Line builders who put together spot-welding, handling and machine-tending cells need a six-axis, floor-mounted industrial arm for heavy tools and workpieces. They build it into cells that they sell under their own names. It must therefore arrive complete, bolt down, plug in, and offer places to fix their own hoses and cables.

Their tools bolt to a flange to ISO 9409-1-125-6-M10. The control cabinet is separate: it brings 400 V servo power and 24 V for brakes through two size 24B plugs. The arm works in dusty, occasionally splashed shops, often day and night, and must hold its load when the power fails.

The maker builds heavy machinery and has its own machine shop and assembly hall. Tooling for the whole arm may cost €200,000 at most, and the shop's deburring tumbler takes nothing longer than 400 mm.

| Target | Value |
|---|---|
| Volume | 800 a year |
| Payload | 170 kg, centred 250 mm ahead of the flange |
| Reach, first axis to wrist centre | 2650 mm |
| Turning about the base | ±180° |
| Speed, three main axes | at least 100°/s |
| Speed, three wrist axes | at least 180°/s |
| Repeatability | ±0.1 mm |
| Mass without cabinet | at most 1250 kg |
| Base on the floor, sockets included | at most 850 x 750 mm |
| Protection and surroundings | IP54, 0 to 45 °C |
| Works cost without cabinet | at most €16,000 |

## Design

**1. What the load asks**

The payload weighs 170 × 9.81 = 1,670 N. With the forearm level it hangs 1.685 m from J3 (1210 + 225 + 250 mm), which is 2,810 N·m. The forearm and wrist bring this to an estimated 3,940. At J2, gravity asks an estimated 9,700 N·m reaching forward and 8,900 leaning back. At J4 and J5 the load acts at 0.475 m: 790 N·m.

**2. An open chain, without a parallelogram**

The links are 280 mm from J1 to J2, 1150 to J3, and 1220 to the wrist centre (1210 along, 155 up). In line they make 2650.

A parallelogram would move J3's motor and reducer, about 70 kg, down to J2 and save 70 × 9.81 × 1.15 = 790 N·m there. It costs a crank, a rod and their bearings. A balancer saves several times as much, so the chain stays open.

**3. A gas balancer at J2**

J2's reducer is rated at 4,900 N·m, half of what gravity asks. A drive for the full load would be far dearer.

A steel spring for 55 kN, at 800 MPa and with a mean coil diameter of five wires, needs 30 mm wire and is 180 mm across. A nitrogen cylinder is 116. Its 85 mm rod gives 42 kN at 74 bar and 55 kN at 97 bar.

The front pin sits 110 mm from J2, close to dead centre when the arm is upright, so the cylinder resists leaning either way:
- 80° forward: 55 kN × 0.104 m = 5,700 N·m
- 60° back: 48 kN × 0.084 m = 4,030 N·m

The drive keeps 4,870 N·m at most. If the gas is lost, J2's brake (72 × 201 = 14,500 N·m) and its reducer (12,250 at peak) still hold the full 9,700.

**4. Six drives**

Every joint has a servo motor with brake and absolute encoder, and a two-stage cycloidal reducer. The reducer's preloaded main bearings are also the joint's bearings, which saves a bearing set and serves repeatability.

| Axis | Needed at rest, N·m | Motor × ratio | Reducer rated / peak | Speed, at motor rpm |
|---|---|---|---|---|
| J1 | acceleration only | 33 × 165 = 5,440 | 3,130 / 7,840 | 120°/s, 3,300 |
| J2 | 4,870 | 33 × 201 = 6,630 | 4,900 / 12,250 | 110°/s, 3,700 |
| J3 | 3,940 | 28 × 185 = 5,180 | 3,720 / 9,310 | 120°/s, 3,700 |
| J4 | 790 + wrist | 13 × 106 = 1,380 | 1,170 / 2,940 | 205°/s, 3,630 |
| J5 | 790 + wrist | 13 × 101 = 1,310 | 1,000 / 2,500 | 215°/s, 3,630 |
| J6 | 410 with the load 245 mm off axis | 8 × 71 = 570 | 412 / 1,030 | 305°/s, 3,610 |

The motors run to 4,000 rpm. J1 and J2 share one motor type for cost. J2 and J4 have tapered roller main bearings. J2's see an estimated 13,100 N·m of tilt, nearly half of it from the balancer, and bear 14,000. At 45 °C the gas adds about 530, which leaves only 3%, so J2's next reducer must bear more tilt, by a full calculation.

**5. Cables through J1 and J4**

J1 and J4 have hollow reducers, with the motor set aside by a spur stage (145 and 108 mm between centres). Cables pass through steel sleeves with bores of 77 and 43 mm. They take up the twist in free loops over a metre long, one in the base and one in the forearm. Between turret and elbow they run in a 38 mm conduit outside the lower arm, where it can be opened for service.

**6. A wrist on one cheek**

A J5 motor on its own axis would stand 243 mm out from the side of the forearm. Instead it lies across the forearm, inside its greatest width, and drives J5 through an 8M belt, 24 to 30 teeth, over 252 mm.

One cheek carries the wrist. A second would need another bearing and an aligned bore. With J5's axis upright, the load at rest tilts the reducer by about 0.8 kN·m, against the 2,800 N·m that it bears. With the wrist bent, though, nearly all of J4's 2,940 N·m peak reaches it too, so J4's peak must be lowered, to a limit still to be worked out. J6's motor weighs 8.5 kg and rides in line with the flange, which avoids shafts and bevel gears through the wrist.

**7. A full turn needs a stop that moves**

A fixed stop would cost J1 the width of the dog and the stop. A dog under the turret therefore pushes a swinging lever 27° aside against one of two buffers, and J1 passes ±180° slightly. J2's buffers are 63 mm across. At peak torque they take 12,250 / 0.134 = 91 kN, about 30 MPa.

**8. Cast links**

Base, turret, balancer bracket, lower arm, elbow and wrist are ductile iron. Welded boxes would need jigs and long welding at 800 a year, and permanent moulds for pieces this large would break the tooling budget. Sand casting gives hollow, curved walls from patterns.

The forearm is aluminium A356. In iron with the same walls it would weigh 2.6 times as much, and J3 is already at its limit.

**Making**
- Large castings: sand cast, mostly with 1.1 to 1.5° of draft and 3 mm stock on machined faces, then drilled, milled and painted. The foundry heat-treats the forearm to T6.
- Belt cover: A356, sand cast.
- Forearm adaptor, tool flange, cable sleeves, balancer parts: turned. The balancer rod is hardened, ground and chromed.
- Pinions and centre gears: 42CrMo4, hobbed and induction-hardened.
- Balancer pins: 100Cr6, hardened and ground.
- Stop lever and J6 motor plate: milled from bar and plate.
- Base covers, keepers, clamp and end plates, bearing retainer, cable guide and saddles: laser-cut steel, bent where needed. Dress bracket: bent flat bar. The connector plate is 518 mm long and the bottom cover 566 mm across, too long for the tumbler, so their edges are broken on the mill.
- Sleeve liners: turned acetal. Gaskets: die-cut NBR. Battery board: two-layer FR4.
- Bought: motors, reducers, belt drive, bearings, seals, buffers, connectors, conduit fittings.

**Assembly and service**
1. Set the base on a stand that is open below. Fit the J1 stop, reducer and centre gear.
2. Press the cable sleeve into the turret, lower the turret on, and fit the J1 motor.
3. Bolt the J2 and J3 reducers to the lower arm on the bench. Hang the arm and fit the J2 motor.
4. Fit the bracket and pin in the balancer, uncharged.
5. Hang the elbow with its J4 drive and fit the J3 motor. Add the forearm, the J5 motor and the wrist.
6. Fit the belt, tighten it with the draw screw, and close its cover.
7. Draw in the harness, close the base, fill with grease, charge the balancer, and set the zeros with a pin gauge.

Grease plugs, the balancer's gauge and valve, and the belt cover are reached from outside.

**Check against the brief**
- Volume, 800 a year: the processes suit it; tooling not costed, and to be priced against €200,000 before release.
- Payload: missed as a continuous rating. J3 holds 3,940 N·m against a usable 3,700 with the forearm level, though motor and brake carry it. With the load's centre on the flange it is 3,530. J2 only just holds, with 4,870 of its 4,900 N·m, and has no margin for a low gas charge. J3 needs J2's present reducer type, rated at 4,900 N·m; it is 9 kg heavier and needs wider seats. Its peak must stay limited to J3's present 9,310 N·m, at which J4's main bearings see an estimated 6,600 N·m of tilt and bear 7,000. That is too close for an estimate: the tilt has to be calculated and the limit set by it.
- Reach: missed by 18 mm. J2 stops at 80° forward, so the wrist centre gets to 280 + 1150 × sin 80° + 1220 = 2632. J2 must sit 18 mm further ahead on the turret, and the balancer's bracket with it.
- Turning: met, ±180°.
- Speeds: met, 110°/s and 205°/s on the slowest axes, against 100 and 180.
- Repeatability: to be tested.
- Mass: met as drawn, 1092 kg of 1250. The changes called for here and under the weak spots may add 158 kg at most, and are still to be summed.
- Base: met, about 747 x 663 mm of 850 x 750.
- Tool flange: met, six M10 on a 125 mm circle, with an 80 mm recess and a 160 mm rim.
- Plugs and hoses: met, two size 24B sockets on the base, and M8 or M10 holes on bracket, lower arm and forearm.
- Holding without power: met; each brake holds at least twice its axis's load at rest.
- Day and night running: not shown; the lives of reducers, belt, cables and seals must be worked out.
- IP54: to be tested; covers have gaskets and joints have seals.
- 0 to 45 °C: missed at the cold end with full payload. Charged at 20 °C, the balancer loses 7% at freezing, and J2 then holds about 5,150 N·m, 5% over its rating. J2 needs a larger, dearer reducer, rated above 5,250 N·m (100 of it for J3's heavier one), with a reserve for lost gas and heavier castings. The balancer's rod leaves it no room outward, so any extra length must go into the turret. At 45 °C the gas reaches 105 bar and 60 kN; barrel, pins and bracket, figured for 100 bar and 55 kN, must be recalculated. The motors' heat is to be tested.
- Cost: not costed; parts and labour are still to be summed against €16,000. The balancer, the shared motor, the reducers' own bearings and sand castings serve it.

**Weak spots**
- The edge of one screw's counterbore in the elbow sees an estimated ±200 MPa of the 210 that it bears, the least margin in normal work. A crack there could drop the load, so the elbow's wall must be thickened until the stress round the screws of J3's new reducer, which are larger and sit further out, is at most 210 / 1.5 = 140 MPa.
- The fillet of J2's front stop may yield slightly under peak torque and gravity together, so it must be enlarged until it doesn't.
- The stops do not absorb a crash at full speed. Buffers, lever and pivot are renewed afterwards. Lest the arm break through toward someone, J1 to J3 need shock absorbers that halt it at full load and speed; their stroke, which must lie beyond the working range, and the force on the castings have to be worked out, and may enlarge the turret.

The model that follows has none of these six changes to castings yet, nor J4's lower peak. I hold back its release for all of them.

design.py (build123d, millimetres) builds the pieces and their assembly, and ends with product, the parts list, where each made piece names the folder of its shop programs. Its other words: bodies: what moves as one, the first standing still; joins: how the copies of a body hold; joints: a tree, each at 0 in the pose drawn; stops: copies that meet at the end of a range; loops: pins that close a linkage; couples: gears, screws, belts and cables; followers: pushed along until they touch; cables: drawn only; order: each copy with the way it comes from, and how far; show: about six seconds of the product at work; stands: false if it is held, hung or bolted down; mounted: what a wall, door or bench holds; pushed: stays until it is moved on; yearly: how many are made in a year; spec: the ratings, loads, sizes and flows of such a product; drives: what moves each axis; tools: tool points with their payload. Part 1 of 6:

FILE: design.py
"""Six-axis floor-mounted arm, 170 kg payload, 2650 mm reach. It faces -x; its left side is -y."""

import functools
import math
from bisect import bisect
from dataclasses import dataclass, replace
from itertools import accumulate

from build123d import *


# ---------------------------------------------------------------- skeleton
SHOULDER_AHEAD = 280  # J1 to J2
SHOULDER_HIGH = 615  # floor to J2
ARM_LONG = 1150  # J2 to J3
ELBOW_RISE = 155  # J3 to the forearm's axis
FOREARM_LONG = 1210  # J3 to the wrist centre
WRIST_LONG = 225  # wrist centre to the flange face
ARM_LEAN = 30
FOREARM_PITCH = 25
J1_RANGE, J2_RANGE, J3_RANGE, J4_RANGE, J5_RANGE, J6_RANGE = (-180, 180), (-60, 80), (-95, 80), (-200, 200), (-125, 125), (-360, 360)  # from the upright, square pose

UP, DOWN, REAR, FRONT, FAR, NEAR = (0, 0, 1), (0, 0, -1), (1, 0, 0), (-1, 0, 0), (0, 1, 0), (0, -1, 0)


def facing(at, way, x=None):
    """A place whose z points along way."""
    return Plane(at, x_dir=x or (REAR if abs(way[0]) < 0.9 else FAR), z_dir=way).location


WORLD = Location()
SIDE = Plane.XZ.location  # x to the rear, y up, z to the robot's left
ARM = Pos(-SHOULDER_AHEAD, 0, SHOULDER_HIGH) * Rot(0, ARM_LEAN, 0) * SIDE
ELBOW = Pos((ARM * Pos(0, ARM_LONG)).position) * Rot(0, FOREARM_PITCH, 0) * SIDE
FOREARM = ELBOW * Pos(0, ELBOW_RISE) * SIDE.inverse()
WRIST = Pos((FOREARM * Pos(-FOREARM_LONG, 0, 0)).position)

# ---------------------------------------------------------------- shop practice
STOCK = 3  # on cast faces that are machined
DRAFT = 1.5
LEAD = 1  # lead-in of seats and spigots
PLAY = 0.04  # off the diameter of a spigot
REGISTER = 0.1  # off the diameter of a reducer's pilot
SQUEEZE = 0.3  # of a flat gasket
GASKET = 2
SHEET, PLATE, CLAMP_THICK, DRESS_THICK = 3, 4, 6, 5
RING_PRESS, SMALL_RING_PRESS, CUP_PRESS = 0.02, 0.01, 0.04  # over the diameter of a ball bearing's journal (k5), and under that of a drawn cup's seat
GRIND = 0.15  # a side, on faces that are ground
PITCH = {3: 0.5, 4: 0.7, 5: 0.8, 6: 1, 8: 1.25, 10: 1.5, 12: 1.75, 16: 2, 20: 2.5}
CLEAR = {3: 3.4, 4: 4.5, 5: 5.5, 6: 6.6, 8: 9, 10: 11, 12: 13.5, 16: 17.5}
SINK = {5: 10, 6: 11, 8: 15, 10: 18, 12: 20, 16: 26}  # DIN 974 counterbores
HEAD = {3: (5.5, 2.5), 4: (7, 3), 5: (8.5, 4), 6: (10, 5), 8: (13, 6), 10: (16, 8), 12: (18, 10), 16: (24, 14), 20: (30, 17)}  # ISO 4762: head, key
O_RING = (2.5, 2, 3.4, 3)  # against grease: cord, the groove's depth and width, and its start on a pilot
PLUG_D, PLUG_PITCH, PLUG_LONG = 12, 1.5, 10  # DIN 906 M12x1.5 grease plugs
GREASE_WAY, SMALL_GREASE_WAY, PORT_RING = 10, 6, 8  # from a plug to a reducer's carrier side, so that new grease runs right through it; the bore of the O-ring round J5's
NIPPLE = (8, 1, 8)  # flush grease nipples and the oil plug: thread, pitch, length
DOWEL, DOWEL_DEEP = 8, 10  # between a reducer's carrier and its link
GAUGE_PIN, J6_GAUGE = (6, 8), 150  # of the mastering gauge: diameter and depth; where it stands round J6
FLOAT = 1  # behind the outer ring of a centre gear's bearing


def evenly(count, first=0.0):
    return tuple(first + 360 * k / count for k in range(count))


def grouped(groups, first, *steps):
    return tuple(a + s for a in evenly(groups, first) for s in steps)


def ring(place, circle, angles, z=0.0):
    """Points on a bolt circle about a place's z."""
    return [tuple((place * Pos(circle / 2 * math.cos(math.radians(a)), circle / 2 * math.sin(math.radians(a)), z)).position) for a in angles]


def spot(place, x=0.0, y=0.0, z=0.0):
    return tuple((place * Pos(x, y, z)).position)


def heading(place, x=0.0, y=0.0, z=1.0):
    return tuple((place * Pos(x, y, z)).position - place.position)


# ---------------------------------------------------------------- servo motors, with brake and encoder
@dataclass(frozen=True)
class Motor:
    """The flange's face lies on z = 0, the shaft points to +z, the sockets to +x."""
    frame: float
    flange: float
    body: float
    cap: float
    cap_long: float
    pilot: float
    circle: float
    bolt: int
    shaft: float
    shaft_long: float
    key: float
    end_screw: int
    rotor: float
    stack: float
    kw: float
    torque: float
    brake: float
    kg: float
    face_ring: float  # the bore of the O-ring in its flange
    seal: tuple  # on its shaft, in the pilot: bore, outside, width
    tapped: bool = False  # it is screwed on from the shaft's side and drawn by a thread in its flange's edge; both sockets are on its cap
    clips: tuple = ()  # the threads for cable clamps: each one's place, the way its side looks, and the way to the cables' slack


MOTOR_PILOT, SHAFT_SHOULDER, KEY_PROUD = 4, 6, 3
LARGE_MOTOR = Motor(170, 22, 205, 124, 65, 114.3, 200, 12, 32, 76, 10, 8, 108, 100, 7, 33, 72, 32, 125, (40, 52, 6))
ELBOW_MOTOR = replace(LARGE_MOTOR, body=178, cap_long=52, stack=76, kw=6, torque=28, brake=50, kg=27)
MEDIUM_MOTOR = Motor(130, 14, 195, 90, 48, 110, 145, 8, 22, 55, 6, 6, 70, 92, 2, 13, 20, 13, 116, (30, 42, 6))
BELT_MOTOR = replace(MEDIUM_MOTOR, face_ring=0, tapped=True, clips=(((-22, 45, -219), FAR, FRONT), ((65, -4, -146), REAR, UP)))  # it slides in slots, on flange sealant
SMALL_MOTOR = Motor(110, 12, 172, 92, 40, 95, 130, 8, 19, 40, 6, 5, 58, 80, 1.3, 8, 12, 8.5, 98, (27, 40, 6), clips=(((20, 55, -47), FAR, DOWN),))
CORNERS = evenly(4, 45)
POWER_THREAD, SIGNAL_THREAD, SOCKET_HIGH, SOCKET_THREAD = 23, 17, 16, 9  # M23 and M17 motor sockets
SOCKET_ASIDE, DRAW_THREAD, CLIP_THREAD = 17, (8, 8, 24), (4, 8.5)  # the draw screw's thread: size, behind the flange's face, depth


# ---------------------------------------------------------------- cycloidal reducers
@dataclass(frozen=True)
class Reducer:
    """The carrier's face lies on z = 0 and the unit stands on it. The case's flange runs from near to far, and seats with its far face."""
    long: float
    carrier: float
    carrier_circle: float
    carrier_bolt: int
    carrier_angles: tuple
    body: float
    flange: float
    near: float
    far: float
    case_circle: float
    case_bolt: int
    case_angles: tuple
    gear: float  # the input gear's diameter
    way: float  # the carrier's bore
    ratio: float
    rated: float
    peak: float
    tilt: float  # the moment that its main bearings bear
    grams: tuple  # case, carrier, input gear, and each main bearing, disc and crank
    face_ring: float = 0  # the bore of the O-ring in the carrier's face
    closed: bool = False
    dowel: tuple = ()  # in the carrier's face: its circle and angle
    rollers: tuple = ()  # tapered roller main bearings in place of angular contact ones: bore, outside, width
    port: tuple = ()  # a grease way through the carrier's face: its circle and angle


CASE_PILOT = 10
# The carriers' screws grip, with friction 0.15, 1.35 times the peak torque or more; the dowels set each link's angle on its carrier.
# J2's main bearings take 13100 N m at most: 6240 from the balancer's 55 kN, the rest when J1 slews at its peak. J4's take 2700 at rest and 6600 at J3's peak.
J1_REDUCER = Reducer(120, 356, 320, 16, grouped(3, 60, -18, -6, 6, 18), 372, 426, 15, 75, 400, 12, evenly(16), 108, 109, 43, 3130, 7840, 20500, (23500, 36000, 4500, 2100, 6500, 260), 290)
J2_REDUCER = Reducer(112, 240, 205, 16, grouped(4, 0, -20, 0, 20), 274, 325, 46, 82, 300, 12, evenly(16, 11.25), 28, 49, 201, 4900, 12250, 14000, (17500, 23500, 600, 1900, 3600, 200), 140, True, rollers=(208, 248, 18))
J3_REDUCER = Reducer(122, 200, 168, 12, grouped(4, 0, -32, -16, 0, 16, 32), 236, 280, 45, 94, 259, 10, evenly(16, 11.25), 28, 49, 185, 3720, 9310, 7050, (19800, 16200, 620, 810, 2430, 250), 120, True, (152, 45))
J4_REDUCER = Reducer(88, 176, 136, 12, grouped(2, 90, -67.5, -45, -22.5, 0, 22.5, 45, 67.5), 200, 244, 12, 34, 222, 10, evenly(12, 15), 64, 65, 32, 1170, 2940, 7000, (6400, 8400, 1020, 1050, 1260, 80), 85, dowel=(136, 0), rollers=(140, 174, 17))
J5_REDUCER = Reducer(76, 124, 100, 10, grouped(2, 0, -70, -42, -14, 14, 42, 70), 152, 189, 44, 66, 171, 8, evenly(12, 15), 20, 26, 81, 1000, 2500, 2800, (6300, 4000, 340, 170, 410, 50), closed=True, dowel=(68, 0), port=(68, 90))
J6_REDUCER = Reducer(64, 100, 60, 10, evenly(9, 10), 126, 159, 9, 31, 142, 8, evenly(12, 15), 18, 19, 71, 412, 1030, 1660, (3150, 2200, 230, 130, 270, 35), 36, dowel=(84, 30))


@dataclass(frozen=True)
class SpurStage:
    """The motor's pinion and the centre gear on a hollow reducer's input."""
    module: float
    pinion: int
    wheel: int
    wide: float
    grip: float
    seat: float
    circle: float
    bolt: int
    pinion_long: float
    hub: float
    bearing: tuple  # bore, outside, width
    journal: float  # from the wheel's seat face to the bearing
    sleeve: tuple  # bore, outside, press seat, and its interference
    seal: tuple  # bore, outside, width

    @property
    def centres(self):
        return self.module * (self.pinion + self.wheel) / 2


BACKLASH = 0.1
J1_STAGE = SpurStage(2.5, 24, 92, 26, 17, 110, 130, 8, 110, 50, (100, 125, 13), 33, (77, 85, 88, 0.09), (85, 110, 12))
J4_STAGE = SpurStage(2, 25, 83, 20, 11, 66, 82, 6, 57, 40, (60, 78, 10), 24, (43, 50, 54, 0.06), (50, 72, 8))
PINION_WIDER = 2  # on each side of the wheel
WHEEL_SEAT, SLEEVE_COLLAR, SLEEVE_LEAD = 6, 3, (2.25, 7)  # the lead-in for the seal, to DIN 3760: deep and long
LINER_WALL, LINER_LONG, LINER_PRESS, J1_FLARE, J4_FLARE = 2, 16, 0.1, 20, 10  # the bell mouth in each sleeve's open end, and the radius over which the cables run
END_PLATES = {8: 44, 6: 32}  # by their screw

# ---------------------------------------------------------------- base
FOOT, FOOT_CORNER, FOOT_UNDER, FOOT_TOP = 660, 70, 12, 32
PAD, PAD_TOP = 165, 39
ANCHOR_D, ANCHOR_SINK, ANCHOR_SUNK, ANCHOR_WIDE, ANCHOR_NARROW = 22, 40, 2, 285, 225  # M20 anchors
BASE_DOWEL = (12, 305, 185)  # diameter, x and y
EYEBOLT_AT = 283  # M20 in each corner pad, for slinging the robot
BOTTOM_D, BOTTOM_CIRCLE, BOTTOM_SCREWS, BOTTOM_SEAT = 566, 544, 16, FOOT_UNDER + STOCK  # the cover under the bell
HEM, HEM_TOP, NECK, NECK_FOOT, BASE_TOP, BASE_WALL = 281, 58, 217, 165, 215, 22
BASE_FLOOR = (148, 164)
BOX_TOP, BOX_NECK, BOX_STEP, BOX_HALF, BOX_BACK, BOX_WALL = 202, 172, 310, 250, 384, 14
BOX_MOUTH = (214, 52, 172)  # half width, bottom, top
SIDE_BOX_HALF, SIDE_BOX_TOP, SIDE_BOX_FACE = 116, 152, 322
SIDE_MOUTH = (86, 50, 126)
BATTERY_WAY, BACKUP_CABLE = (44, 236, 32), 5  # the hole to the battery box, where its bung begins
EARTH_AT = (174, 150)  # on the rear box's step, inside
LEVER_AT, LEVER_SEAT, LEVER_BAR, LEVER_ENDS, LEVER_PIN, LEVER_SWING = 358, 206, 40, (136, 24), 20, 27
SHOULDER_LONG, SHOULDER_SUNK, SHOULDER_THREAD = 50, 9, (16, 22)  # the lever's pivot
PLINTH, PLINTH_TOP, PLINTH_UNDER = (78, 31, 22, 56), 256, 165  # each cheek: along the lever, half its length, its thickness at the top and at the foot
NECK_PLUG = 192
CONNECTOR_AT = (95, 112)  # each side of the middle, and how high
CONNECTOR_CUT, CONNECTOR_SCREWS = (112, 36), (130, 32)  # size 24B bulkhead housings
BOARD, BOARD_AT, BOARD_SCREWS, STANDOFF = (100, 56, 1.6), -26, (90, 46), 8
BATTERY_AT, BATTERY_SCREWS = 56, 63

# ---------------------------------------------------------------- turret
TURRET_SEAT, TURRET_UNDER = 290, 277
TURRET_RIM, RIM_TOP, WAIST, DECK, DECK_UNDER, DECK_TOP = 268, 294, 245, 257, 343, 363
GEAR_ROOM, GROOVE = 142, (192, 226)
GROOVE_RIBS = ((16, (0, 45, 90, 135, 157.5)), (36, [180 + 22.5 * k for k in range(7)]))  # thickness and angles: close and stout under the upright and the balancer's bracket
HEEL_POCKET = (-208, -168, 384, 462, 16)  # in the upright's far side
HUB, HUB_PAD, HUB_TOP = 80, 50, 385
J1_MOTOR_ANGLE, J1_MOTOR_FACE, J1_WHEEL = 82, 430, 316
SKIRT, SKIRT_ANGLE, SKIRT_UNDER = (222, TURRET_RIM + 2), 25, 252
DOG, DOG_RADIUS, DOG_FOOT, DOG_FILLET = (46, 44, 14), 246, 208, 5  # of J1's stop: along the radius, across it, and its corners
COLUMN = (-185, -105, 84, 436)  # at the upright's heel: x, y, diameter, top
PROW, UPRIGHT_BACK, UPRIGHT_NEAR, UPRIGHT_FAR, SHOULDER_RING = 400, 135, -100, -4, 174
J2_CARRIER_FACE, J2_MOTOR_FACE = -38, -6
J2_GREASE = (34.5, -16)  # the way to J2's motor side, between two screws: its angle, and how far off the carrier's face
UPRIGHT_WEB, HEEL_TOP = 44, 375  # behind the upright's pocket; the deck is thicker from its heel to the hub
HEEL_FILLET, STOP_FILLET = 24, 30  # at the feet of the upright and of the rear stop
GUSSETS, GUSSET_THICK, GUSSET_FOOT = (-120, -61, -2), 24, 72
J2_STOP_Y, J2_STOP_WIDE, J2_STOP_ALONG, OVERRUN = -99, 50, (160, 175), 2
J2_STOP_ROOTS = (((-100, 358), (-196, 358)), ((-398, 358), (-305, 358)))
J2_STOP_SEATS, SEAT_FILLET = (154, 110), 10  # how far each seat runs in from its buffer, and its fillet on the upright
# The stops bear their drives' peak torque, with 30 MPa on the polyurethane, and take a run-in at set-up speed; after a crash at full speed, buffers, lever and pivot are renewed.
# J1's pivot gives at 150 to 200 kN, before the turret's dog, which bears 250.
BUFFER, SMALL_BUFFER = (63, 25, 12, 18), (50, 25, 10, 18)  # across, high, stud, stud's length

# ---------------------------------------------------------------- balancer and its bracket
BALANCER_PLANE = 211  # left of the middle
TRUNNION = (280, 475)
CRANK = (-107, 24)  # the front pin, under its keeper: the balancer is at its dead point when the arm stands upright
BRACKET_FOOT, BRACKET_FLOOR, CHEEK_GAP, CHEEK = 360, 382, 120, 24
ARCH = (44, 436, 40)  # the harness's window: x, z, radius
BRACKET_SCREWS = [(x, y) for x in (-62, 105, 195) for y in (-25, 25)]
BRACKET_DOWELS = [(-22, -25), (150, -25)]  # one in a hole and one in a slot
NEEDLE_BEARING_BORE = 40  # shaft diameter, inside the needles
NEEDLE_BEARING_OD = 47  # outside diameter, once pressed in
NEEDLE_BEARING_L = 20  # width
NEEDLE_BEARING_NEEDLE = 2.5  # needle diameter
NEEDLE_BEARING_N = 52  # needles, a full complement
NEEDLE_BEARING_WALL = 1.0  # cup wall
PIN_D, KEEPER, KEEPER_SCREWS = NEEDLE_BEARING_BORE, PLATE, 54
FRONT_KEEPER, FRONT_KEEPER_AT, FRONT_KEEPER_SCREWS, REAR_KEEPER = 90, (-104, 9), (66, (-30, -130)), 70
PIN_SEAL, THRUST_WASHER, SIDE_PLAY = (PIN_D, NEEDLE_BEARING_OD, 4), (PIN_D, 56, 2), 0.4  # the front pivot locates the balancer sideways, and the rear one floats
PIN_SEAL_GRIP = 0.45
PIN_END = 25  # the rear pin's step in the inner cheek
BARREL_D, BARREL_BORE, BARREL_THREAD, BARREL_ENDS = 116, 100, 105, (44, 264)
SPIGOT, THREAD_LONG, RELIEF = 46, 21, 5
CAP_BACK, GLAND_HEAD, GLAND_FLANGE, GLAND_NOSE = 42, 36, 4, 106
ROD_D, ROD_BORE, ROD_THREAD, ROD_LONG, COLLAR, COLLAR_LONG = 85, 66, 72, 440, 99.2, 18
EYE_LONG, EYE_WIDE, EYE_NECK = 50, 52, 8
ROD_SEAL, ROD_SEALS_AT = (85, 93, 6), (-11, 26)  # their heels, from the gland's shoulder
OIL_ROOM, OIL_PLUG_AT = (91, -6, 13), 9  # between the two seals: diameter, from, to
WIPER, WIPER_AT, WIPER_THROAT = (85, 93, 4, 7), 29, 89  # rod, groove, its width, and the height over the lip, which stands in the gland's open throat
PORT_ANGLES, GAUGE = (90, 58, 270), (40, 6, 18)  # gauge, charging valve and burst disc round the cap; the gauge's dial, stem and case
GAS_RING = (3.5, 2.8, 4.7, 7)  # cord, groove's depth and width, from the spigot's end

# ---------------------------------------------------------------- lower arm: x to the rear, y along it, z outward
ARM_PARTING, ARM_WALL, ARM_EDGE = 150, 18, 20
ARM_DISC, DISC_OUT, NOSE, NOSE_AT, ARM_HEAD = 170, 165, 72, -100, 140
ARM_OUT = ((-80, 283), (1300, 249))  # the outer face falls toward the elbow
ARM_BELLY, BELLY_FOOT, BELLY_HOLLOW, BELLY_RELIEF = 4, 108, SHOULDER_RING + 7, 20  # the inner face swells round the turret's ring
FLUTE = (40, 14, (220, 400, 800, 1110), 40)  # the outer face falls away to the back: from where, by what angle, along which stretch, how far
NOSE_EDGE, ARM_THROAT, ARM_NAPE = (-169, 20), (-134, 1104), (118, 1230)
ARM_FRONT = [(-18, 540, 1100), (-14, 880, 560)]
ARM_BACK = [(208, 990, 380), (188, 620, 1500)]
ARM_HEEL = (138, 214)
CHEEK_EDGE = [(72, 192, 60), (20, 90, 400)]
FORK, FORK_ROUND, FORK_HEEL, PIN_BOSS, EYE_GAP = (165, 257), 47, 372, 34, EYE_WIDE + 2 * THRUST_WASHER[2] + SIDE_PLAY
HOLLOW_FILLET, NOSE_HAUNCH = 16, 46  # where the belly and the nose's wall stand on the J2 disc
NOSE_WEB = (-134, 102, 45, 86, 20)  # ties the outer cheek to the J2 disc, above the balancer: its root in the front wall, its angle, length and foot's fillet
WEB_CROTCH = [(-107, 149, -5), (-114, 157, 2), (-128, 118, 2), (-98, 145, 2)]  # the fillet between that web and the wall
ARM_EYEBOLTS, LUG_TOP = (420, 805), 166  # M16 in the back wall; the lug on the head that ends J3's way back
POCKET, POCKET_TIP, POCKET_FLOOR = 124, (72, 1022, 24), 214
ARM_PLUGS = [(4, -121, DISC_OUT), (110, 40, DISC_OUT), (-70, 1175, POCKET_FLOOR), (20, 1052, POCKET_FLOOR)]
NOSE_HOLE = (52, 196, 80)  # y, z, diameter
CORE_HOLES, CORE_HOLE = [(62, 430), (88, 780)], 76  # in the inner face
USER_PAD, USER_HOLES = (-34, 204, 283), (22, 44)
CLAMP_SEAT, CLAMP_PLACES = 292, [(62, 300), (50, 890)]
CLAMP_BOSSES, CLAMP_TAIL, HOLDER_SCREWS = [(-38, 22), (8, 72)], (-20, -62), 60

# ---------------------------------------------------------------- elbow housing: x to the rear, y up, z toward the lower arm
ELBOW_DISC, ELBOW_NEAR, ELBOW_WEB, ELBOW_WALL = 156, 60, 22, 18
J3_CARRIER_FACE, J3_MOTOR_FACE = 18, -10
DRUM, DRUM_FACE, DRUM_BACK, FAIRING_END = 122, -412, -296, -170
J4_MOTOR_FACE = -285
ELBOW_UNDER, ELBOW_FLARE = 36, -104
BELLY_WALL, CREST_FILLET = 36, 10  # the underside's wall, round its hole, and the foot of the crest's wall on the drum
BELLY_ROOT = [(-159, 21, -16), (-190, 16, 4), (-122, -58, 4), (-134, 34, 4)]  # the fillet between that wall and the J3 disc
BELLY_HOLE = (-226, -14, 60)  # x, z, diameter
SLIT = ((-160, 236, 8), (-62, 196, 12))
ENTRY, ENTRY_FACE, ENTRY_BORE = (-228, 204), 104, 46
J3_STOP, STOP_BLOCK, STOP_PAD = (998, 136), 66, (52, 18)  # where the buffer meets the lower arm, along it and outward; its block
J3_GREASE = (180, 16)  # the way to J3's motor side takes the place of one carrier screw: its angle, and how far off the motor's face
ELBOW_EYEBOLT = (80, 24)  # M12 in the crest: angle and z

# ---------------------------------------------------------------- forearm: x to the rear, z up
ADAPTOR_D, ADAPTOR_THICK, ADAPTOR_RECESS, ADAPTOR_SPIGOT = 240, 26, 8, (164, 6)
ADAPTOR_FACE = ADAPTOR_RECESS - ADAPTOR_THICK  # from the J4 carrier's face
ROOT_D, ROOT_THICK, ROOT_HUB = 238, 20, 70  # the flange, and how far the thick wall runs into the tube
ROOT_CIRCLE, ROOT_ANGLES, ROOT_BOLT, ROOT_WASHER = 220, evenly(16, 11.25), 8, (16, 1.6)  # the flange's screws, painted with it, grip twice J4's peak torque
ROOT_DOWEL, ROOT_FACED = (ROOT_CIRCLE, 90), ROOT_CIRCLE - ROOT_WASHER[0] - 1
ROOT_LUG = (20, 127)  # on top of the flange, for the mastering gauge: wide, and how far off the axis
DRESS_PADS = [(-935, 72, 45, 92, (-30, 30)), (-858, 22, 14, 100, (0,))]  # above and below: x, y, half their length, z, and their M8 holes
FOREARM_WALL, SCOOP_WALLS = 12, (24, 24, 24, 15)  # above and below, from the front, where the scoop opens the tube
FOREARM_ROWS = [(-1110, -60, 110, -88, 88, 2.4), (-1000, -86, 100, -92, 92, 2.3), (-870, -97, 97, -96, 96, 2.2), (-740, -91, 91, -91, 91, 2), (-620, -93, 93, -93, 93, 2), (-500, -97, 97, -97, 97, 2), (-470, -97, 97, -97, 97, 2)]
CHEEK_IN, CHEEK_OUT, CHEEK_RING, CASE_HALF, CASE_END, CASE_TAIL = 107, 172, 102, 84, -868, -530
SCOOP = [(-862, -130), (-866, -70, 70), (-930, -12, 120), (-1042, 36, 60), (-1084, CHEEK_IN, 44)]
J5_CARRIER_FACE, J5_MOTOR_FACE, TENSION = 148, 150, 6
CHEEK_POCKET = (-1072, 14, 28)  # where the motor's bay runs out in the cheek, between two thick flanges: x, z and radius of its corners
J5_GREASE = 7  # the way in the cheek, behind the carrier's face
DRAW_RIB, DRAW_SEAT, DRAW_NOTCH = 80, 106, 11  # behind the J5 motor's axis: the rib and the draw screw's seat; half the notch that leads to it
WASHERS = {"J5 carrier": (10.5, 20, 2), "J5 motor": (8.4, 21, 4)}  # under the screws that bear on aluminium, 180 MPa at most
WASHER_SINK = 22
J5_SINK, J5_REAR_SINK, J5_REAR_SCREWS = 13, 4, 4  # the carrier's screws are sunk below the cover's brim, but for those toward the elbow, where the cheek bends most
BELT_PITCH, BELT_WIDE, BELT_TEETH, MOTOR_PULLEY, INPUT_PULLEY = 8, 20, 90, 24, 30  # HTD 8M
BELT_CENTRES, BELT_PLANE = 251.88, 193
BELT_BACK, BELT_LAND, BELT_TOOTH = 1.55, 0.69, [(0.96, 3.17), (1.77, 2.61), (2.37, 1.56), (2.9, 0)]
INPUT_BEARING, INPUT_SEAL, RETAINER = (20, 47, 20.6), (25, 40, 7), (72, 41, 60)
COVER_BRIM, COVER_HIGH, COVER_WALL = 8, 50, 6

# ---------------------------------------------------------------- wrist: the centre is its origin
WRIST_DRUM, WRIST_DISC, WRIST_DISC_IN = 88, 93, 60
WRIST_RIB = [(-166, -14), (-104, 19, 80), (-62, 27, 50), (-16, WRIST_DISC_IN, 20)]  # above and below the J6 motor, from the drum to the J5 disc
WRIST_SIDE = [(-102, 47, 40), (-141, 45, 20)]  # the circles that their backs follow
WRIST_BAY, BAY_FILLET = 58, 7  # half the room between the ribs
J6_CARRIER_FACE, PLATE_SEAT, J6_MOTOR_FACE = -197, -98, -72
PLATE_BOSS, PLATE_PILOT, PLATE_CIRCLE = 86, 50, 69
TOOL_D, TOOL_RIM, TOOL_NECK, TOOL_RECESS, TOOL_CENTRE = 160, 24, 140, (80, 8), (38, 6)
MOTOR_PLATE_CORNER, MOTOR_PLATE_BORE = 6, 34
SADDLE_RADIUS, SADDLE_WIDE, SADDLE_SCREWS = 76, 30, 14
SADDLE_RAMP, SADDLE_END = 44, 32  # the angle at which its bow starts to rise, and that from the rear at which it ends
TOOL_CIRCLE, TOOL_BOLT, TOOL_PIN = 125, 10, 10  # with the rim and the recess: ISO 9409-1-125-6-M10

# ---------------------------------------------------------------- harness
CONDUIT, WEAR_RING = 38, 28  # the conduit is a slit one, in two shells; its bore is 32
POWER_CABLE, SIGNAL_CABLE, EARTH_WIRE = (14, 14, 12, 8.5, 8.5, 8.5), 6, 4.5
HARNESS_HIGH = 406  # where it leaves the turret
OUTLET, OUTLET_DEEP = (-72, 62, 36), 58  # from the arch: front, rear, half its height
OUTLET_MIDDLE, OUTLET_NOZZLE, SOCKET_LONG = 33, 22, 110
HOLDER_AT, HOLDER_HIGH, HOLDER_WIDE, HOLDER_FOOT = (0, -10), 32, 34, 10
GUIDE, GUIDE_WINDOW = (-66, 50, -78, -50, 438), (54, 37)  # front, rear, upright, foot, top
EAR_BRACKET = (25, 44, 34, 18, 50)  # wide, forward, below and above its screw, and its upright
BUNDLE_AT, SLEEVE_BUNG = (10, 11), (334, 358)  # in the J1 sleeve: the cables to the upper arm, and the bung that closes it
IN_BUNDLE = {(3, 0): (0, 9.5), (4, 0): (-10.5, 2), (5, 0): (10.5, 2), (6, 0): (0, -1.5), (3, 1): (-9.5, -6.5), (4, 1): (-3.5, -11), (5, 1): (9.5, -6.5), (6, 1): (3.5, -11)}  # by joint, and power or encoder
CONDUIT_BUNG, BUNG_TURNS = 24, (-90, -125)  # one in each end fitting grips the cables: its length, and how each is turned
IN_SLEEVE = {(1, 0): (-25, 14), (2, 0): (-29, -3), (1, 1): (-14, 28), (2, 1): (-22, -17)}
TWIN_CLAMP, TWIN_CABLES = (16, 34, 17), (10, 9)  # before the J5 plugs, and at each end of the J6 cables' loop: long, wide, high; the cables aside and up

# ---------------------------------------------------------------- where the drives sit, each in its link's coordinates
J1_UNIT = Pos(0, 0, TURRET_SEAT) * Rot(0, 0, J1_MOTOR_ANGLE) * Rot(180, 0, 0)
J1_MOTOR = Rot(0, 0, J1_MOTOR_ANGLE) * facing((J1_STAGE.centres, 0, J1_MOTOR_FACE), DOWN, FAR)
J2_UNIT = facing((-SHOULDER_AHEAD, J2_CARRIER_FACE, SHOULDER_HIGH), NEAR)
J2_MOTOR = facing((-SHOULDER_AHEAD, J2_MOTOR_FACE, SHOULDER_HIGH), NEAR)
J2_CASE = Pos(0, 0, -J2_CARRIER_FACE)
J3_CASE = Pos(0, ARM_LONG, J3_CARRIER_FACE)
J3_UNIT = Pos(0, 0, J3_CARRIER_FACE)
J3_MOTOR = facing((0, 0, J3_MOTOR_FACE), UP, FRONT)
J4_UNIT = facing((DRUM_FACE - J4_REDUCER.far, ELBOW_RISE, 0), REAR, DOWN)
J4_MOTOR = facing((J4_MOTOR_FACE, ELBOW_RISE, -J4_STAGE.centres), FRONT, FAR)
J4_WHEEL = J4_REDUCER.long + 12  # from the carrier's face
ROOT_FACE = J4_UNIT.position.X + ADAPTOR_FACE
J5_UNIT = facing((-FOREARM_LONG, J5_CARRIER_FACE, 0), NEAR)
J5_CASE = facing((0, J5_CARRIER_FACE, 0), NEAR)
J5_MOTOR = facing((BELT_CENTRES - FOREARM_LONG, J5_MOTOR_FACE, 0), FAR)
J6_UNIT = facing((J6_CARRIER_FACE, 0, 0), REAR)
J6_MOTOR = facing((J6_MOTOR_FACE, 0, 0), FRONT, DOWN)
FRONT_PIN = spot(ARM, *CRANK, BALANCER_PLANE)
REAR_PIN = (TRUNNION[0], -BALANCER_PLANE, TRUNNION[1])
BALANCER_LONG = math.dist(FRONT_PIN, REAR_PIN)
BALANCER = Plane(REAR_PIN, x_dir=NEAR, z_dir=Vector(FRONT_PIN) - Vector(REAR_PIN)).location  # z along it, x along its pins


# ================================================================ sketches and bodies
def outline(*corners):
    """A flat face through corners (x, y), or (x, y, radius) where they are rounded; a negative radius is a chamfer."""
    return joined(corner_runs(corners))


def corner_runs(corners):
    """Each corner as one point, or as the three points of its arc."""
    runs = []
    for k, corner in enumerate(corners):
        at = Vector(*corner[:2])
        if len(corner) < 3 or not corner[2]:
            runs.append([at])
            continue
        back, on = ((Vector(*corners[i % len(corners)][:2]) - at).normalized() for i in (k - 1, k + 1))
        if corner[2] < 0:
            runs += [[at - back * corner[2]], [at - on * corner[2]]]
            continue
        half = math.acos(back.dot(on)) / 2
        cut = corner[2] / math.tan(half)
        runs.append([at + back * cut, at + (back + on).normalized() * (corner[2] / math.sin(half) - corner[2]), at + on * cut])
    return runs


def hull(*circles):
    """The face inside a cord laid anticlockwise round circles (x, y, radius); it passes inside those with a negative radius."""
    ways = []
    for a, b in zip(circles, circles[1:] + circles[:1]):
        ways.append(math.atan2(b[1] - a[1], b[0] - a[0]) - math.acos((a[2] - b[2]) / math.dist(a[:2], b[:2])))
    runs = []
    for k, (x, y, r) in enumerate(circles):
        sweep = (ways[k] - ways[k - 1]) % math.tau if r > 0 else -((ways[k - 1] - ways[k]) % math.tau)
        runs.append([Vector(x + r * math.cos(ways[k - 1] + sweep * f), y + r * math.sin(ways[k - 1] + sweep * f)) for f in ((0, 0.5, 1) if r else (0,))])
    return joined(runs)


def joined(runs):
    edges = []
    for run, after in zip(runs, runs[1:] + runs[:1]):
        if len(run) == 3:
            edges.append(Edge.make_three_point_arc(*run))
        if (after[0] - run[-1]).length > 1e-6:
            edges.append(Edge.make_line(run[-1], after[0]))
    face = Face(Wire(edges))
    return face if face.normal_at().Z > 0 else -face


def bend(before, corner, after):
    """The circle that rounds a corner (x, y, radius) of an anticlockwise outline, for hull."""
    at = Vector(*corner[:2])
    back, on = ((Vector(*p[:2]) - at).normalized() for p in (before, after))
    centre = at + (back + on).normalized() * (corner[2] / math.sin(math.acos(back.dot(on)) / 2))
    return centre.X, centre.Y, math.copysign(corner[2], on.cross(back).Z)


def oblong(x0, x1, y0, y1, r=0.0):
    return outline((x0, y0, r), (x1, y0, r), (x1, y1, r), (x0, y1, r))


def disc(d, x=0.0, y=0.0):
    return Face(Wire.make_circle(d / 2, Plane((x, y, 0))))


def slab(face, z0, z1, draft=0.0, edge=0.0, both=False):
    """The face drawn out from z0 to z1, narrowing by the draft, with its far edge (or both) rounded."""
    way = Vector(0, 0, abs(z1 - z0))
    solid = Solid.extrude_taper(face, way, draft) if draft else Solid.extrude(face, way)
    if edge:
        ends = solid.faces().filter_by(Plane.XY).sort_by(Axis.Z)
        solid = solid.fillet(edge, [*ends[-1].edges(), *(ends[0].edges() if both else [])])
    return Pos(0, 0, z0) * (solid if z1 > z0 else solid.mirror(Plane.XY))


def profile(*corners):
    """Half a section about z, through corners (r, z)."""
    return Plane.XZ * outline(*corners)


def turned(*corners, angle=360):
    return Solid.revolve(profile(*corners), angle, Axis.Z)


def bar(d, z0, z1, x=0.0, y=0.0):
    return Solid.make_cylinder(d / 2, abs(z1 - z0), Plane((x, y, min(z0, z1))))


def tube(d, bore, z0, z1):
    return turned((bore / 2, z0), (d / 2, z0), (d / 2, z1), (bore / 2, z1))


def block(x0, x1, y0, y1, z0, z1):
    return Solid.make_box(x1 - x0, y1 - y0, z1 - z0, Plane((x0, y0, z0)))


def boss(d, z0, z1, x=0.0, y=0.0, edge=4.0, draft=3.0):
    """A round cast boss, d across at its top z1."""
    root = d / 2 + abs(z1 - z0) * math.tan(math.radians(draft))
    return Pos(x, y) * turned((0, z0), (root, z0), (d / 2, z1, edge), (0, z1))


def cove(face, z, r):
    """The fillet round the foot of a wall with this plan, which stands on the level z."""
    box = face.bounding_box()
    with BuildPart() as foot:
        add([block(box.min.X - r - 1, box.max.X + r + 1, box.min.Y - r - 1, box.max.Y + r + 1, z - 6, z), slab(face, z, z + r + 1)])
        fillet(foot.faces().filter_by_position(Axis.Z, z - 0.01, z + 0.01)[0].inner_wires()[0].edges(), r)
    return foot.part


def hexagon(across, z0, z1):
    return slab(outline(*[p[:2] for p in ring(WORLD, across / math.cos(math.pi / 6), evenly(6))]), z0, z1)


def section(x, y0, y1, z0, z1, n, slope):
    """The outline across x. n: 2 an ellipse, 3 full, 6 nearly square. Both halves lean in from z = 0 by slope, the draft."""
    y, half, edges = (y0 + y1) / 2, (y1 - y0) / 2, []
    for high in (z1, z0):
        lean = slope * abs(high)
        turns = [k * math.pi / 400 for k in range(401)]
        rise = [abs(math.sin(t)) ** (2 / n) if 0 < k < 400 else 0 for k, t in enumerate(turns)]
        fine = [Vector(x, y + (half - lean * r) * math.copysign(abs(math.cos(t)) ** (2 / n), math.cos(t)), high * r) for t, r in zip(turns, rise)]
        run = [0, *accumulate((b - a).length for a, b in zip(fine, fine[1:]))]
        spots = [(bisect(run, s := run[-1] * k / 12) - 1, s) for k in range(1, 12)]
        points = [fine[0], *(fine[i] + (fine[i + 1] - fine[i]) * ((s - run[i]) / (run[i + 1] - run[i])) for i, s in spots), fine[-1]]
        ways = [Vector(0, -lean, way * high).normalized() * (run[-1] / 12) for way in (1, -1)]
        edges.append(Edge.make_spline(points, ways, parameters=list(range(13)), scale=False))
    return Wire(edges)


def lofted(rows, wall=0.0, thicker=(), count=16):
    """A smooth solid along x through rows (x, y0, y1, z0, z1, n); with wall, the room inside it. thicker: the wall above and below, in the first rows."""
    walls = [*thicker, *[wall] * len(rows)]
    rows = [(x, y0 + wall, y1 - wall, z0 + thick, z1 - thick, n) for (x, y0, y1, z0, z1, n), thick in zip(rows, walls)]
    rates = [[(v - u) / (b[0] - a[0]) for u, v in zip(a, b)] for a, b in zip(rows, rows[1:])]
    slopes = [rates[0], *([2 * p * q / (p + q) if p * q > 0 else 0 for p, q in zip(a, b)] for a, b in zip(rates, rates[1:])), rates[-1]]
    sections = []
    for i in range(count):
        x = rows[0][0] + (rows[-1][0] - rows[0][0]) * i / (count - 1)
        k = min(bisect([r[0] for r in rows], x), len(rows) - 1) - 1
        h = rows[k + 1][0] - rows[k][0]
        t = (x - rows[k][0]) / h
        row = [(1 + 2 * t) * (1 - t) ** 2 * a + t * (1 - t) ** 2 * h * p + t * t * (3 - 2 * t) * b + t * t * (t - 1) * h * q for a, b, p, q in zip(rows[k], rows[k + 1], slopes[k], slopes[k + 1])]
        sections.append(section(*row, math.tan(math.radians(DRAFT))))
    return Solid.make_loft(sections)


def gear_face(module, teeth):
    """Involute teeth, 20 degrees, with a tooth on +x."""
    pitch, pressure = module * teeth / 2, math.radians(20)
    base, tip, root = pitch * math.cos(pressure), pitch + module, pitch - 1.25 * module
    involute = lambda a: math.tan(a) - a
    half = lambda r: (math.pi * module / 2 - BACKLASH) / (2 * pitch) + involute(pressure) - involute(math.acos(min(base / r, 1)))
    low = max(base, root)
    radii = [low, (low + tip) / 2 - 0.1 * module, tip]
    runs = []
    for k in range(teeth):
        at = lambda r, side: Vector(r * math.cos(math.tau * k / teeth + side * half(r)), r * math.sin(math.tau * k / teeth + side * half(r)))
        runs += [[at(root, -1)]] * (root < base) + [[at(r, -1) for r in radii], [at(r, 1) for r in radii[::-1]]] + [[at(root, 1)]] * (root < base)
    return joined(runs)


# ================================================================ machined features: each is cut from the side that "up" points to
POINT = math.tan(math.radians(20))  # a 140 degree drill's point, to its radius


@dataclass
class Seat:
    """A round face or bore: its floor's centre, and how far the cut rises. At mouth it has a lead-in."""
    name: str
    up: tuple
    at: tuple
    d: float
    rise: float
    mouth: float = 0.0
    fit: bool = False

    def solids(self):
        r = self.d / 2
        wall = [(r, self.mouth - LEAD), (r + LEAD, self.mouth), (r + LEAD, self.mouth + 0.5), (0, self.mouth + 0.5)] if self.mouth else [(r, self.rise), (0, self.rise)]
        return [facing(self.at, self.up) * turned((0, 0), (r, 0), *wall)]


def pilot(name, up, at, d, deep):
    """A fitting bore with a lead-in, from a machined face at its mouth."""
    return Seat(name, up, tuple(Vector(at) - Vector(up) * deep), d, deep, deep, True)


@dataclass
class Flat:
    """A milled face between two corners, with round inside corners."""
    name: str
    up: tuple
    one: tuple
    other: tuple
    rise: float
    corner: float = 12.0

    def solids(self):
        place = facing((Vector(self.one) + Vector(self.other)) / 2, self.up)
        x, y, _ = (abs(v) for v in Plane(place).to_local_coords(Vector(self.one)))
        return [place * slab(oblong(-x, x, -y, y, self.corner), 0, self.rise)]


@dataclass
class Holes:
    """Drilled holes from points on a face; tapped ones (with a pitch) and reamed ones are drilled deeper. sink: a counterbore's diameter and depth."""
    name: str
    up: tuple
    spots: list
    d: float
    deep: float
    pitch: float = 0.0
    sink: tuple = ()
    ream: bool = False
    above: float = 0.5
    jig: bool = False

    @property
    def drill(self):
        return round(self.d - self.pitch - 0.2 * self.ream, 1) if self.pitch or self.ream else self.d

    @property
    def drilled(self):
        return self.deep + 2 * self.pitch + 2 * (self.ream and not self.jig)

    def solids(self):
        r, core = self.d / 2, self.drill / 2
        top = [(self.sink[0] / 2, self.above), (self.sink[0] / 2, -self.sink[1]), (r, -self.sink[1])] if self.sink else [(r, self.above)]
        end = [(core, -z) for z in sorted({self.deep, self.drilled})] if core < r else []
        hole = turned((0, self.above), *top, (r, -self.deep), *end, (0, -self.drilled - core * (0.6 if self.jig else POINT)))
        return [facing(p, self.up) * hole for p in self.spots]

    def heads(self, frame=WORLD, lift=0.0):
        """Where the screws' heads bear."""
        return [frame * facing(p, self.up) * Pos(0, 0, lift - (self.sink[1] if self.sink else 0)) for p in self.spots]


def tapped(name, up, spots, d, deep, **more):
    return Holes(name, up, spots, d, deep, PITCH[d], **more)


def sunk(name, up, spots, bolt, through, deep=None, **more):
    """Counterbored holes for cap screws."""
    return Holes(name, up, spots, CLEAR[bolt], through + 1, sink=(SINK[bolt], deep or bolt + 1), **more)


def plug_holes(name, up, spots, through, **more):
    return Holes(name, up, spots, PLUG_D, through + 2 * PLUG_PITCH, PLUG_PITCH, above=2, **more)


def radial(place, radius, angle, z):
    """A place on a round about another's z, looking outward."""
    return place * Rot(0, 0, angle) * facing((radius, 0, z), REAR)


def side_hole(name, place, d, deep, pitch=0.0, above=2, **more):
    """A hole into a face that looks along the place's z, made in the jig."""
    return Holes(name, heading(place), [spot(place)], d, deep, pitch, above=above, jig=True, **more)


def grease_port(place, d, deep):
    """A plug's thread, and the way that leads on from it."""
    return [side_hole("grease plug", place, PLUG_D, PLUG_LONG + 2 * PLUG_PITCH, PLUG_PITCH), side_hole("grease way", place, d, deep)]


def mastering_hole(place):
    """Each joint has one on either side, in line when it stands at zero; the gauge's two pins then go in."""
    return side_hole("mastering hole", place, *GAUGE_PIN, ream=True)


def eyebolt_hole(place, d, wall):
    return side_hole("eyebolt", place, d, wall + 2 * PITCH[d], PITCH[d])


def dowel_spots(place, u, z=0.0):
    return ring(place, u.dowel[0], u.dowel[1:], z)


def port_place(u):
    return Pos(ring(WORLD, u.port[0], u.port[1:])[0])


@dataclass
class Slots:
    """Milled slots along x: the centres of their floors."""
    name: str
    up: tuple
    spots: list
    d: float
    long: float
    rise: float

    def solids(self):
        slot = slab(hull((-self.long / 2, 0, self.d / 2), (self.long / 2, 0, self.d / 2)), 0, self.rise)
        return [facing(p, self.up) * slot for p in self.spots]


@dataclass
class BackFace:
    """The hidden face of a flange, cut in to the diameter d by a side cutter that runs round its rim."""
    name: str
    up: tuple
    at: tuple
    d: float
    rim: float
    wide: float

    def solids(self):
        return [facing(self.at, self.up) * tube(self.rim + 4, self.d, -self.wide, 0)]


def machine(cuts):
    """Takes the features off the part that is being built: faces and seats first, then the holes."""
    for drilled in (False, True):
        if tools := [solid for cut in cuts if isinstance(cut, Holes) == drilled for solid in cut.solids()]:
            add(tools, mode=Mode.SUBTRACT, clean=False)


# ================================================================ base
SEAL_SEAT = BASE_FLOOR[1] + 2
PLATE_SCREWS = [(BOX_BACK, y, z) for y in (-232, -78, 78, 232) for z in (36, 188)] + [(BOX_BACK, y, CONNECTOR_AT[1]) for y in (-232, 232)]
SIDE_MIDDLE = (SIDE_MOUTH[1] + SIDE_MOUTH[2]) / 2
COVER_SCREWS = [(x, SIDE_BOX_FACE, SIDE_MIDDLE + z) for x in (-99, 99) for z in (-40, 40)]
LEVER_MIDDLE = LEVER_SEAT + 0.5 + LEVER_BAR / 2
LEVER_STOPS = {s: Pos(LEVER_AT, 0) * Rot(0, 0, -s * LEVER_SWING) * Pos(-PLINTH[0], s * (LEVER_BAR / 2 + SMALL_BUFFER[1]), LEVER_MIDDLE + 3) * Rot(0, 0, 90 - 90 * s) for s in (1, -1)}  # y points into the cheek
LEVER_BUFFERS = [place * Rot(90 - DRAFT, 0, 0) for place in LEVER_STOPS.values()]
BOTTOM_THREADS = tapped("bottom cover's screws", DOWN, ring(Pos(0, 0, BOTTOM_SEAT), BOTTOM_CIRCLE, evenly(BOTTOM_SCREWS, 180 / BOTTOM_SCREWS)), 6, 13)
ANCHORS = [(sx * a, sy * b, PAD_TOP) for sx in (1, -1) for sy in (1, -1) for a, b in ((ANCHOR_WIDE, ANCHOR_NARROW), (ANCHOR_NARROW, ANCHOR_WIDE))]
BASE_PLUG = plug_holes("grease plug", FRONT, [(-NECK, 0, NECK_PLUG)], NECK - J1_REDUCER.body / 2 + STOCK, jig=True)
EARTH_HOLE = tapped("earth screw", REAR, [(BOX_STEP + BOX_WALL + 2, *EARTH_AT)], 6, 9, jig=True)
BASE_CUTS = [
    *[Flat("foot pad", DOWN, (sx * (FOOT / 2 - PAD - 8), sy * (FOOT / 2 - PAD - 8), 0), (sx * (FOOT / 2 + 8), sy * (FOOT / 2 + 8), 0), STOCK + 1) for sx in (1, -1) for sy in (1, -1)],
    Holes("dowel holes", DOWN, [(s * BASE_DOWEL[1], s * BASE_DOWEL[2], 0) for s in (1, -1)], BASE_DOWEL[0], PAD_TOP + 1, ream=True),
    Seat("bottom cover's seat", DOWN, (0, 0, BOTTOM_SEAT), BOTTOM_D + 2, STOCK + 1),
    BOTTOM_THREADS,
    *[eyebolt_hole(Pos(sx * EYEBOLT_AT, sy * EYEBOLT_AT, PAD_TOP), 20, PAD_TOP + STOCK + 1) for sx in (1, -1) for sy in (1, -1)],
    mastering_hole(radial(WORLD, NECK, 90, NECK_PLUG)),
    Holes("anchor holes", UP, ANCHORS, ANCHOR_D, PAD_TOP + 1, sink=(ANCHOR_SINK, ANCHOR_SUNK)),
    Seat("reducer face", UP, (0, 0, BASE_TOP), 2 * NECK + 6, STOCK + 1),
    pilot("reducer pilot", UP, (0, 0, BASE_TOP), J1_REDUCER.body, CASE_PILOT + 2),
    Seat("seal face", UP, (0, 0, SEAL_SEAT), 150, STOCK + 1),
    pilot("seal seat", UP, (0, 0, SEAL_SEAT), J1_STAGE.seal[1], J1_STAGE.seal[2]),
    tapped("reducer screws", UP, ring(J1_UNIT, J1_REDUCER.case_circle, J1_REDUCER.case_angles, J1_REDUCER.far), J1_REDUCER.case_bolt, 27),
    Seat("stop lever's face", UP, (LEVER_AT, 0, LEVER_SEAT), LEVER_BAR + 12, STOCK + 1),
    pilot("pivot's seat", UP, (LEVER_AT, 0, LEVER_SEAT), LEVER_PIN, SHOULDER_SUNK),
    tapped("pivot's thread", UP, [(LEVER_AT, 0, LEVER_SEAT - SHOULDER_SUNK)], SHOULDER_THREAD[0], SHOULDER_THREAD[1] + 4),
    *[side_hole("buffer stud", place, SMALL_BUFFER[2], SMALL_BUFFER[3] + 1, PITCH[SMALL_BUFFER[2]]) for place in LEVER_BUFFERS],
    BASE_PLUG,
    EARTH_HOLE,
    Flat("connector face", REAR, (BOX_BACK, -BOX_HALF - 10, FOOT_UNDER - 10), (BOX_BACK, BOX_HALF + 10, BOX_TOP + 9), 10),
    tapped("connector plate's screws", REAR, PLATE_SCREWS, 6, 14),
    Flat("battery cover's face", FAR, (-SIDE_BOX_HALF - 10, SIDE_BOX_FACE, FOOT_TOP + 2), (SIDE_BOX_HALF + 10, SIDE_BOX_FACE, SIDE_BOX_TOP + 10), 9),
    tapped("battery cover's screws", FAR, COVER_SCREWS, 6, 14),
]

def bell():
    return turned((0, FOOT_UNDER + 2), (HEM + 8, FOOT_UNDER + 2), (HEM + 8, FOOT_TOP + 0.5), (HEM, FOOT_TOP + 2, 6), (HEM - 1, HEM_TOP, 20), (NECK + 1, NECK_FOOT, 12), (NECK - 0.5, BASE_TOP + STOCK), (0, BASE_TOP + STOCK))


def rear_box(inset, back):
    neck, step, half = BOX_NECK - inset, BOX_STEP + inset, BOX_HALF - inset
    return outline((100, -neck, 12), (step, -neck, 10), (step, -half, 14), (back, -half, 14), (back, half, 14), (step, half, 14), (step, neck, 10), (100, neck, 12))


def plinth_cheek():
    """One side of the V in which the stop lever swings; its buffer's seat is the origin."""
    _, half, crown, foot = PLINTH
    low, top = BOX_TOP - 2 - LEVER_MIDDLE - 3, PLINTH_TOP - LEVER_MIDDLE - 3
    face = low * math.tan(math.radians(DRAFT))
    slope = Plane.YZ * slab(outline((-9, low), (foot, low), (crown, top, 8), (-9, top)), -2 * half, 2 * half)
    return slab(oblong(-half, half, face, foot + 9, 4), low, top + 5, DRAFT).intersect(slope).solid()


@functools.cache
def base_body():
    half = FOOT / 2
    with BuildPart() as body:
        add(slab(oblong(2 - half, half - 2, 2 - half, half - 2, FOOT_CORNER), FOOT_UNDER, FOOT_TOP, DRAFT, 4))
        pad = outline((half - PAD, half, 8), (half - PAD, half - 60, 30), (half - 60, half - PAD, 30), (half, half - PAD, 8), (half, half, FOOT_CORNER))
        with PolarLocations(0, 4):
            add([slab(pad, FOOT_UNDER, PAD_TOP, DRAFT, 4), slab(pad, FOOT_UNDER, -STOCK, DRAFT)])
        add(bell())
        add(slab(rear_box(-1, BOX_BACK + STOCK + 2.5), FOOT_UNDER, BOX_TOP, 1.1, 7))
        add(slab(oblong(-SIDE_BOX_HALF - 3, SIDE_BOX_HALF + 3, 150, SIDE_BOX_FACE + STOCK + 2, 12), FOOT_TOP - 2, SIDE_BOX_TOP, 1.1, 7))
        add([place * plinth_cheek() for place in LEVER_STOPS.values()])
        add(boss(LEVER_BAR + 2, BOX_TOP - 2, LEVER_SEAT + STOCK, LEVER_AT, edge=1))
        top, r = BASE_TOP + STOCK + 1, J1_REDUCER.body / 2 - STOCK
        hub = SEAL_SEAT + STOCK
        add(turned((0, top), (r + 0.5, top), (r - 0.5, BASE_FLOOR[1], 5), (76, BASE_FLOOR[1], 4), (70, hub), (0, hub)), mode=Mode.SUBTRACT)  # grease room
    return body.part


@functools.cache
def base_room():
    """The bell, the two boxes and the cable's ways between them."""
    half, low, high = BOX_MOUTH
    side, side_low, side_high = SIDE_MOUTH
    with BuildPart() as room:
        add(slab(rear_box(BOX_WALL + 2, BOX_BACK - 22), FOOT_TOP, BOX_TOP - BOX_WALL, 0, 6, True))
        add(slab(oblong(BOX_WALL + 8 - SIDE_BOX_HALF, SIDE_BOX_HALF - BOX_WALL - 8, 160, SIDE_BOX_FACE - 20, 8), FOOT_TOP + 4, SIDE_BOX_TOP - BOX_WALL, 0, 6, True))
        add(bell(), mode=Mode.SUBTRACT)
        add(Plane.YZ * slab(oblong(-half, half, low, high, 14), BOX_BACK - 40, BOX_BACK + 30))
        add(Plane.YZ * slab(oblong(-126, 126, low - 6, BASE_FLOOR[0] - 8, 16), 150, 300))
        add(slab(oblong(268, BOX_BACK - 4, -130, 130, 12), BOX_TOP, PLINTH_UNDER, 30), mode=Mode.SUBTRACT)  # the roof is thick under the stop
        add(Plane.XZ * slab(oblong(-side, side, side_low, side_high, 10), -270, -SIDE_BOX_FACE - 30))
        add(Plane.XZ * slab(disc(BATTERY_WAY[0], 0, SIDE_MIDDLE), -200, -290))
        inner, way = HEM - BASE_WALL - 2, J1_STAGE.sleeve[1] / 2 + 5
        add(turned((0, -40), (inner - 2, -40), (inner, FOOT_UNDER), (inner, HEM_TOP - 4, 10), (NECK - 15, BASE_FLOOR[0], 12), (way, BASE_FLOOR[0], 4), (way, 200), (0, 200)))
    return room.part


@functools.cache
def base_casting():
    with BuildPart() as casting:
        add(base_body())
        add(base_room(), mode=Mode.SUBTRACT)
    return casting.part


def make_base():
    with BuildPart() as base:
        add(base_casting())
        machine(BASE_CUTS)
    return base.part


# ================================================================ turret
def arm_stop(lean, one, other, along):
    """Where a buffer stands so that the lower arm's wall, from one to other, meets it at that lean."""
    side, slope = math.copysign(1, lean), (other[0] - one[0]) / (other[1] - one[1])
    turn = Pos(-SHOULDER_AHEAD, J2_STOP_Y, SHOULDER_HIGH) * Rot(0, lean, 0)
    return turn * facing((one[0] + slope * (along - one[1]), 0, along), (-side, 0, side * slope), FAR) * Pos(0, 0, -BUFFER[1])


J2_STOPS = [arm_stop(OVERRUN - J2_RANGE[0], (ARM_DISC, 0), ARM_HEEL, J2_STOP_ALONG[0]), arm_stop(-OVERRUN - J2_RANGE[1], NOSE_EDGE, ARM_FRONT[0], J2_STOP_ALONG[1])]
J1_BEARING = J1_WHEEL + J1_STAGE.journal
J1_BEARING_TOP = J1_BEARING + J1_STAGE.bearing[2] + FLOAT
GEAR_ROOF = J1_BEARING - 2
GUIDE_SCREWS = [(x, -60, HUB_TOP) for x in (-4, 32)]
J1_CARRIER_HOLES = sunk("carrier screws", UP, ring(J1_UNIT, J1_REDUCER.carrier_circle, J1_REDUCER.carrier_angles, TURRET_SEAT - DECK_TOP), J1_REDUCER.carrier_bolt, DECK_TOP - TURRET_SEAT, 28)
J2_CARRIER_HOLES = sunk("carrier screws", FAR, ring(J2_MOTOR, J2_REDUCER.carrier_circle, J2_REDUCER.carrier_angles), J2_REDUCER.carrier_bolt, J2_MOTOR_FACE - J2_CARRIER_FACE + 4)
TURRET_PLUG = plug_holes("grease plug", UP, ring(Pos(0, 0, DECK_TOP), 220, [15]), DECK_TOP - GEAR_ROOF, jig=True)
J2_PORT = radial(J2_UNIT, SHOULDER_RING, *J2_GREASE)
TURRET_CUTS = [
    TURRET_PLUG,
    *grease_port(J2_PORT, GREASE_WAY, SHOULDER_RING - LARGE_MOTOR.pilot / 2 + 2 * STOCK),
    *[tapped("buffer stud", heading(place, z=1), [spot(place)], BUFFER[2], BUFFER[3] + 2, jig=True) for place in J2_STOPS],
    Seat("underside", DOWN, (0, 0, TURRET_UNDER), 2 * GROOVE[0] + 12, STOCK + 1),
    pilot("carrier seat", DOWN, (0, 0, TURRET_UNDER), J1_REDUCER.carrier, TURRET_SEAT - TURRET_UNDER),
    Seat("bearing face", DOWN, (0, 0, J1_BEARING - 2), 156, STOCK + 1),
    pilot("bearing seat", DOWN, (0, 0, J1_BEARING - 2), J1_STAGE.bearing[1], J1_BEARING_TOP - J1_BEARING + 2),
    Seat("inner ring's relief", DOWN, (0, 0, J1_BEARING_TOP + 1), J1_STAGE.bearing[1] - 9, 2),
    mastering_hole(radial(WORLD, TURRET_RIM, 90, (TURRET_UNDER + RIM_TOP) / 2)),
    mastering_hole(radial(J2_UNIT, SHOULDER_RING, 0, 0)),
    *[eyebolt_hole(Pos(at), 16, DECK_TOP - DECK_UNDER + 2) for at in (*ring(Pos(0, 0, DECK_TOP), sum(GROOVE), (30, 340)), (-SHOULDER_AHEAD, -26, SHOULDER_HIGH + SHOULDER_RING))],
    *[Flat("bracket's seat", UP, (x, y0 - BALANCER_PLANE, BRACKET_FOOT), (262, y1 - BALANCER_PLANE, BRACKET_FOOT), 5) for x, y0, y1 in ((-116, -100, 68), (-4, 48, 88))],
    tapped("bracket screws", UP, [(x, y - BALANCER_PLANE, BRACKET_FOOT) for x, y in BRACKET_SCREWS], 16, 28),
    Holes("bracket dowels", UP, [(x, y - BALANCER_PLANE, BRACKET_FOOT) for x, y in BRACKET_DOWELS], 12, 16, ream=True),
    J1_CARRIER_HOLES,
    Seat("hub face", UP, (0, 0, HUB_TOP), 2 * HUB_PAD + 6, STOCK + 1),
    pilot("sleeve seat", UP, (0, 0, HUB_TOP), J1_STAGE.sleeve[2], HUB_TOP - J1_BEARING_TOP),
    tapped("cable guide's screws", UP, GUIDE_SCREWS, 6, 12),
    Seat("J1 motor's face", UP, spot(J1_MOTOR), 250, STOCK + 1),
    pilot("J1 motor's pilot", UP, spot(J1_MOTOR), LARGE_MOTOR.pilot, MOTOR_PILOT + 3),
    tapped("J1 motor's screws", UP, ring(J1_MOTOR, LARGE_MOTOR.circle, CORNERS), LARGE_MOTOR.bolt, 23),
    Seat("J2 carrier's land", NEAR, spot(J2_UNIT, z=5), J2_REDUCER.body - 8, STOCK + 1),
    pilot("J2 carrier's seat", NEAR, spot(J2_UNIT, z=5), J2_REDUCER.carrier, 5),
    Seat("J2 motor's face", FAR, spot(J2_MOTOR), 256, STOCK + 3),
    pilot("J2 motor's pilot", FAR, spot(J2_MOTOR), LARGE_MOTOR.pilot, MOTOR_PILOT + 3),
    J2_CARRIER_HOLES,
    tapped("J2 motor's screws", FAR, ring(J2_MOTOR, LARGE_MOTOR.circle, CORNERS), LARGE_MOTOR.bolt, 22),
]
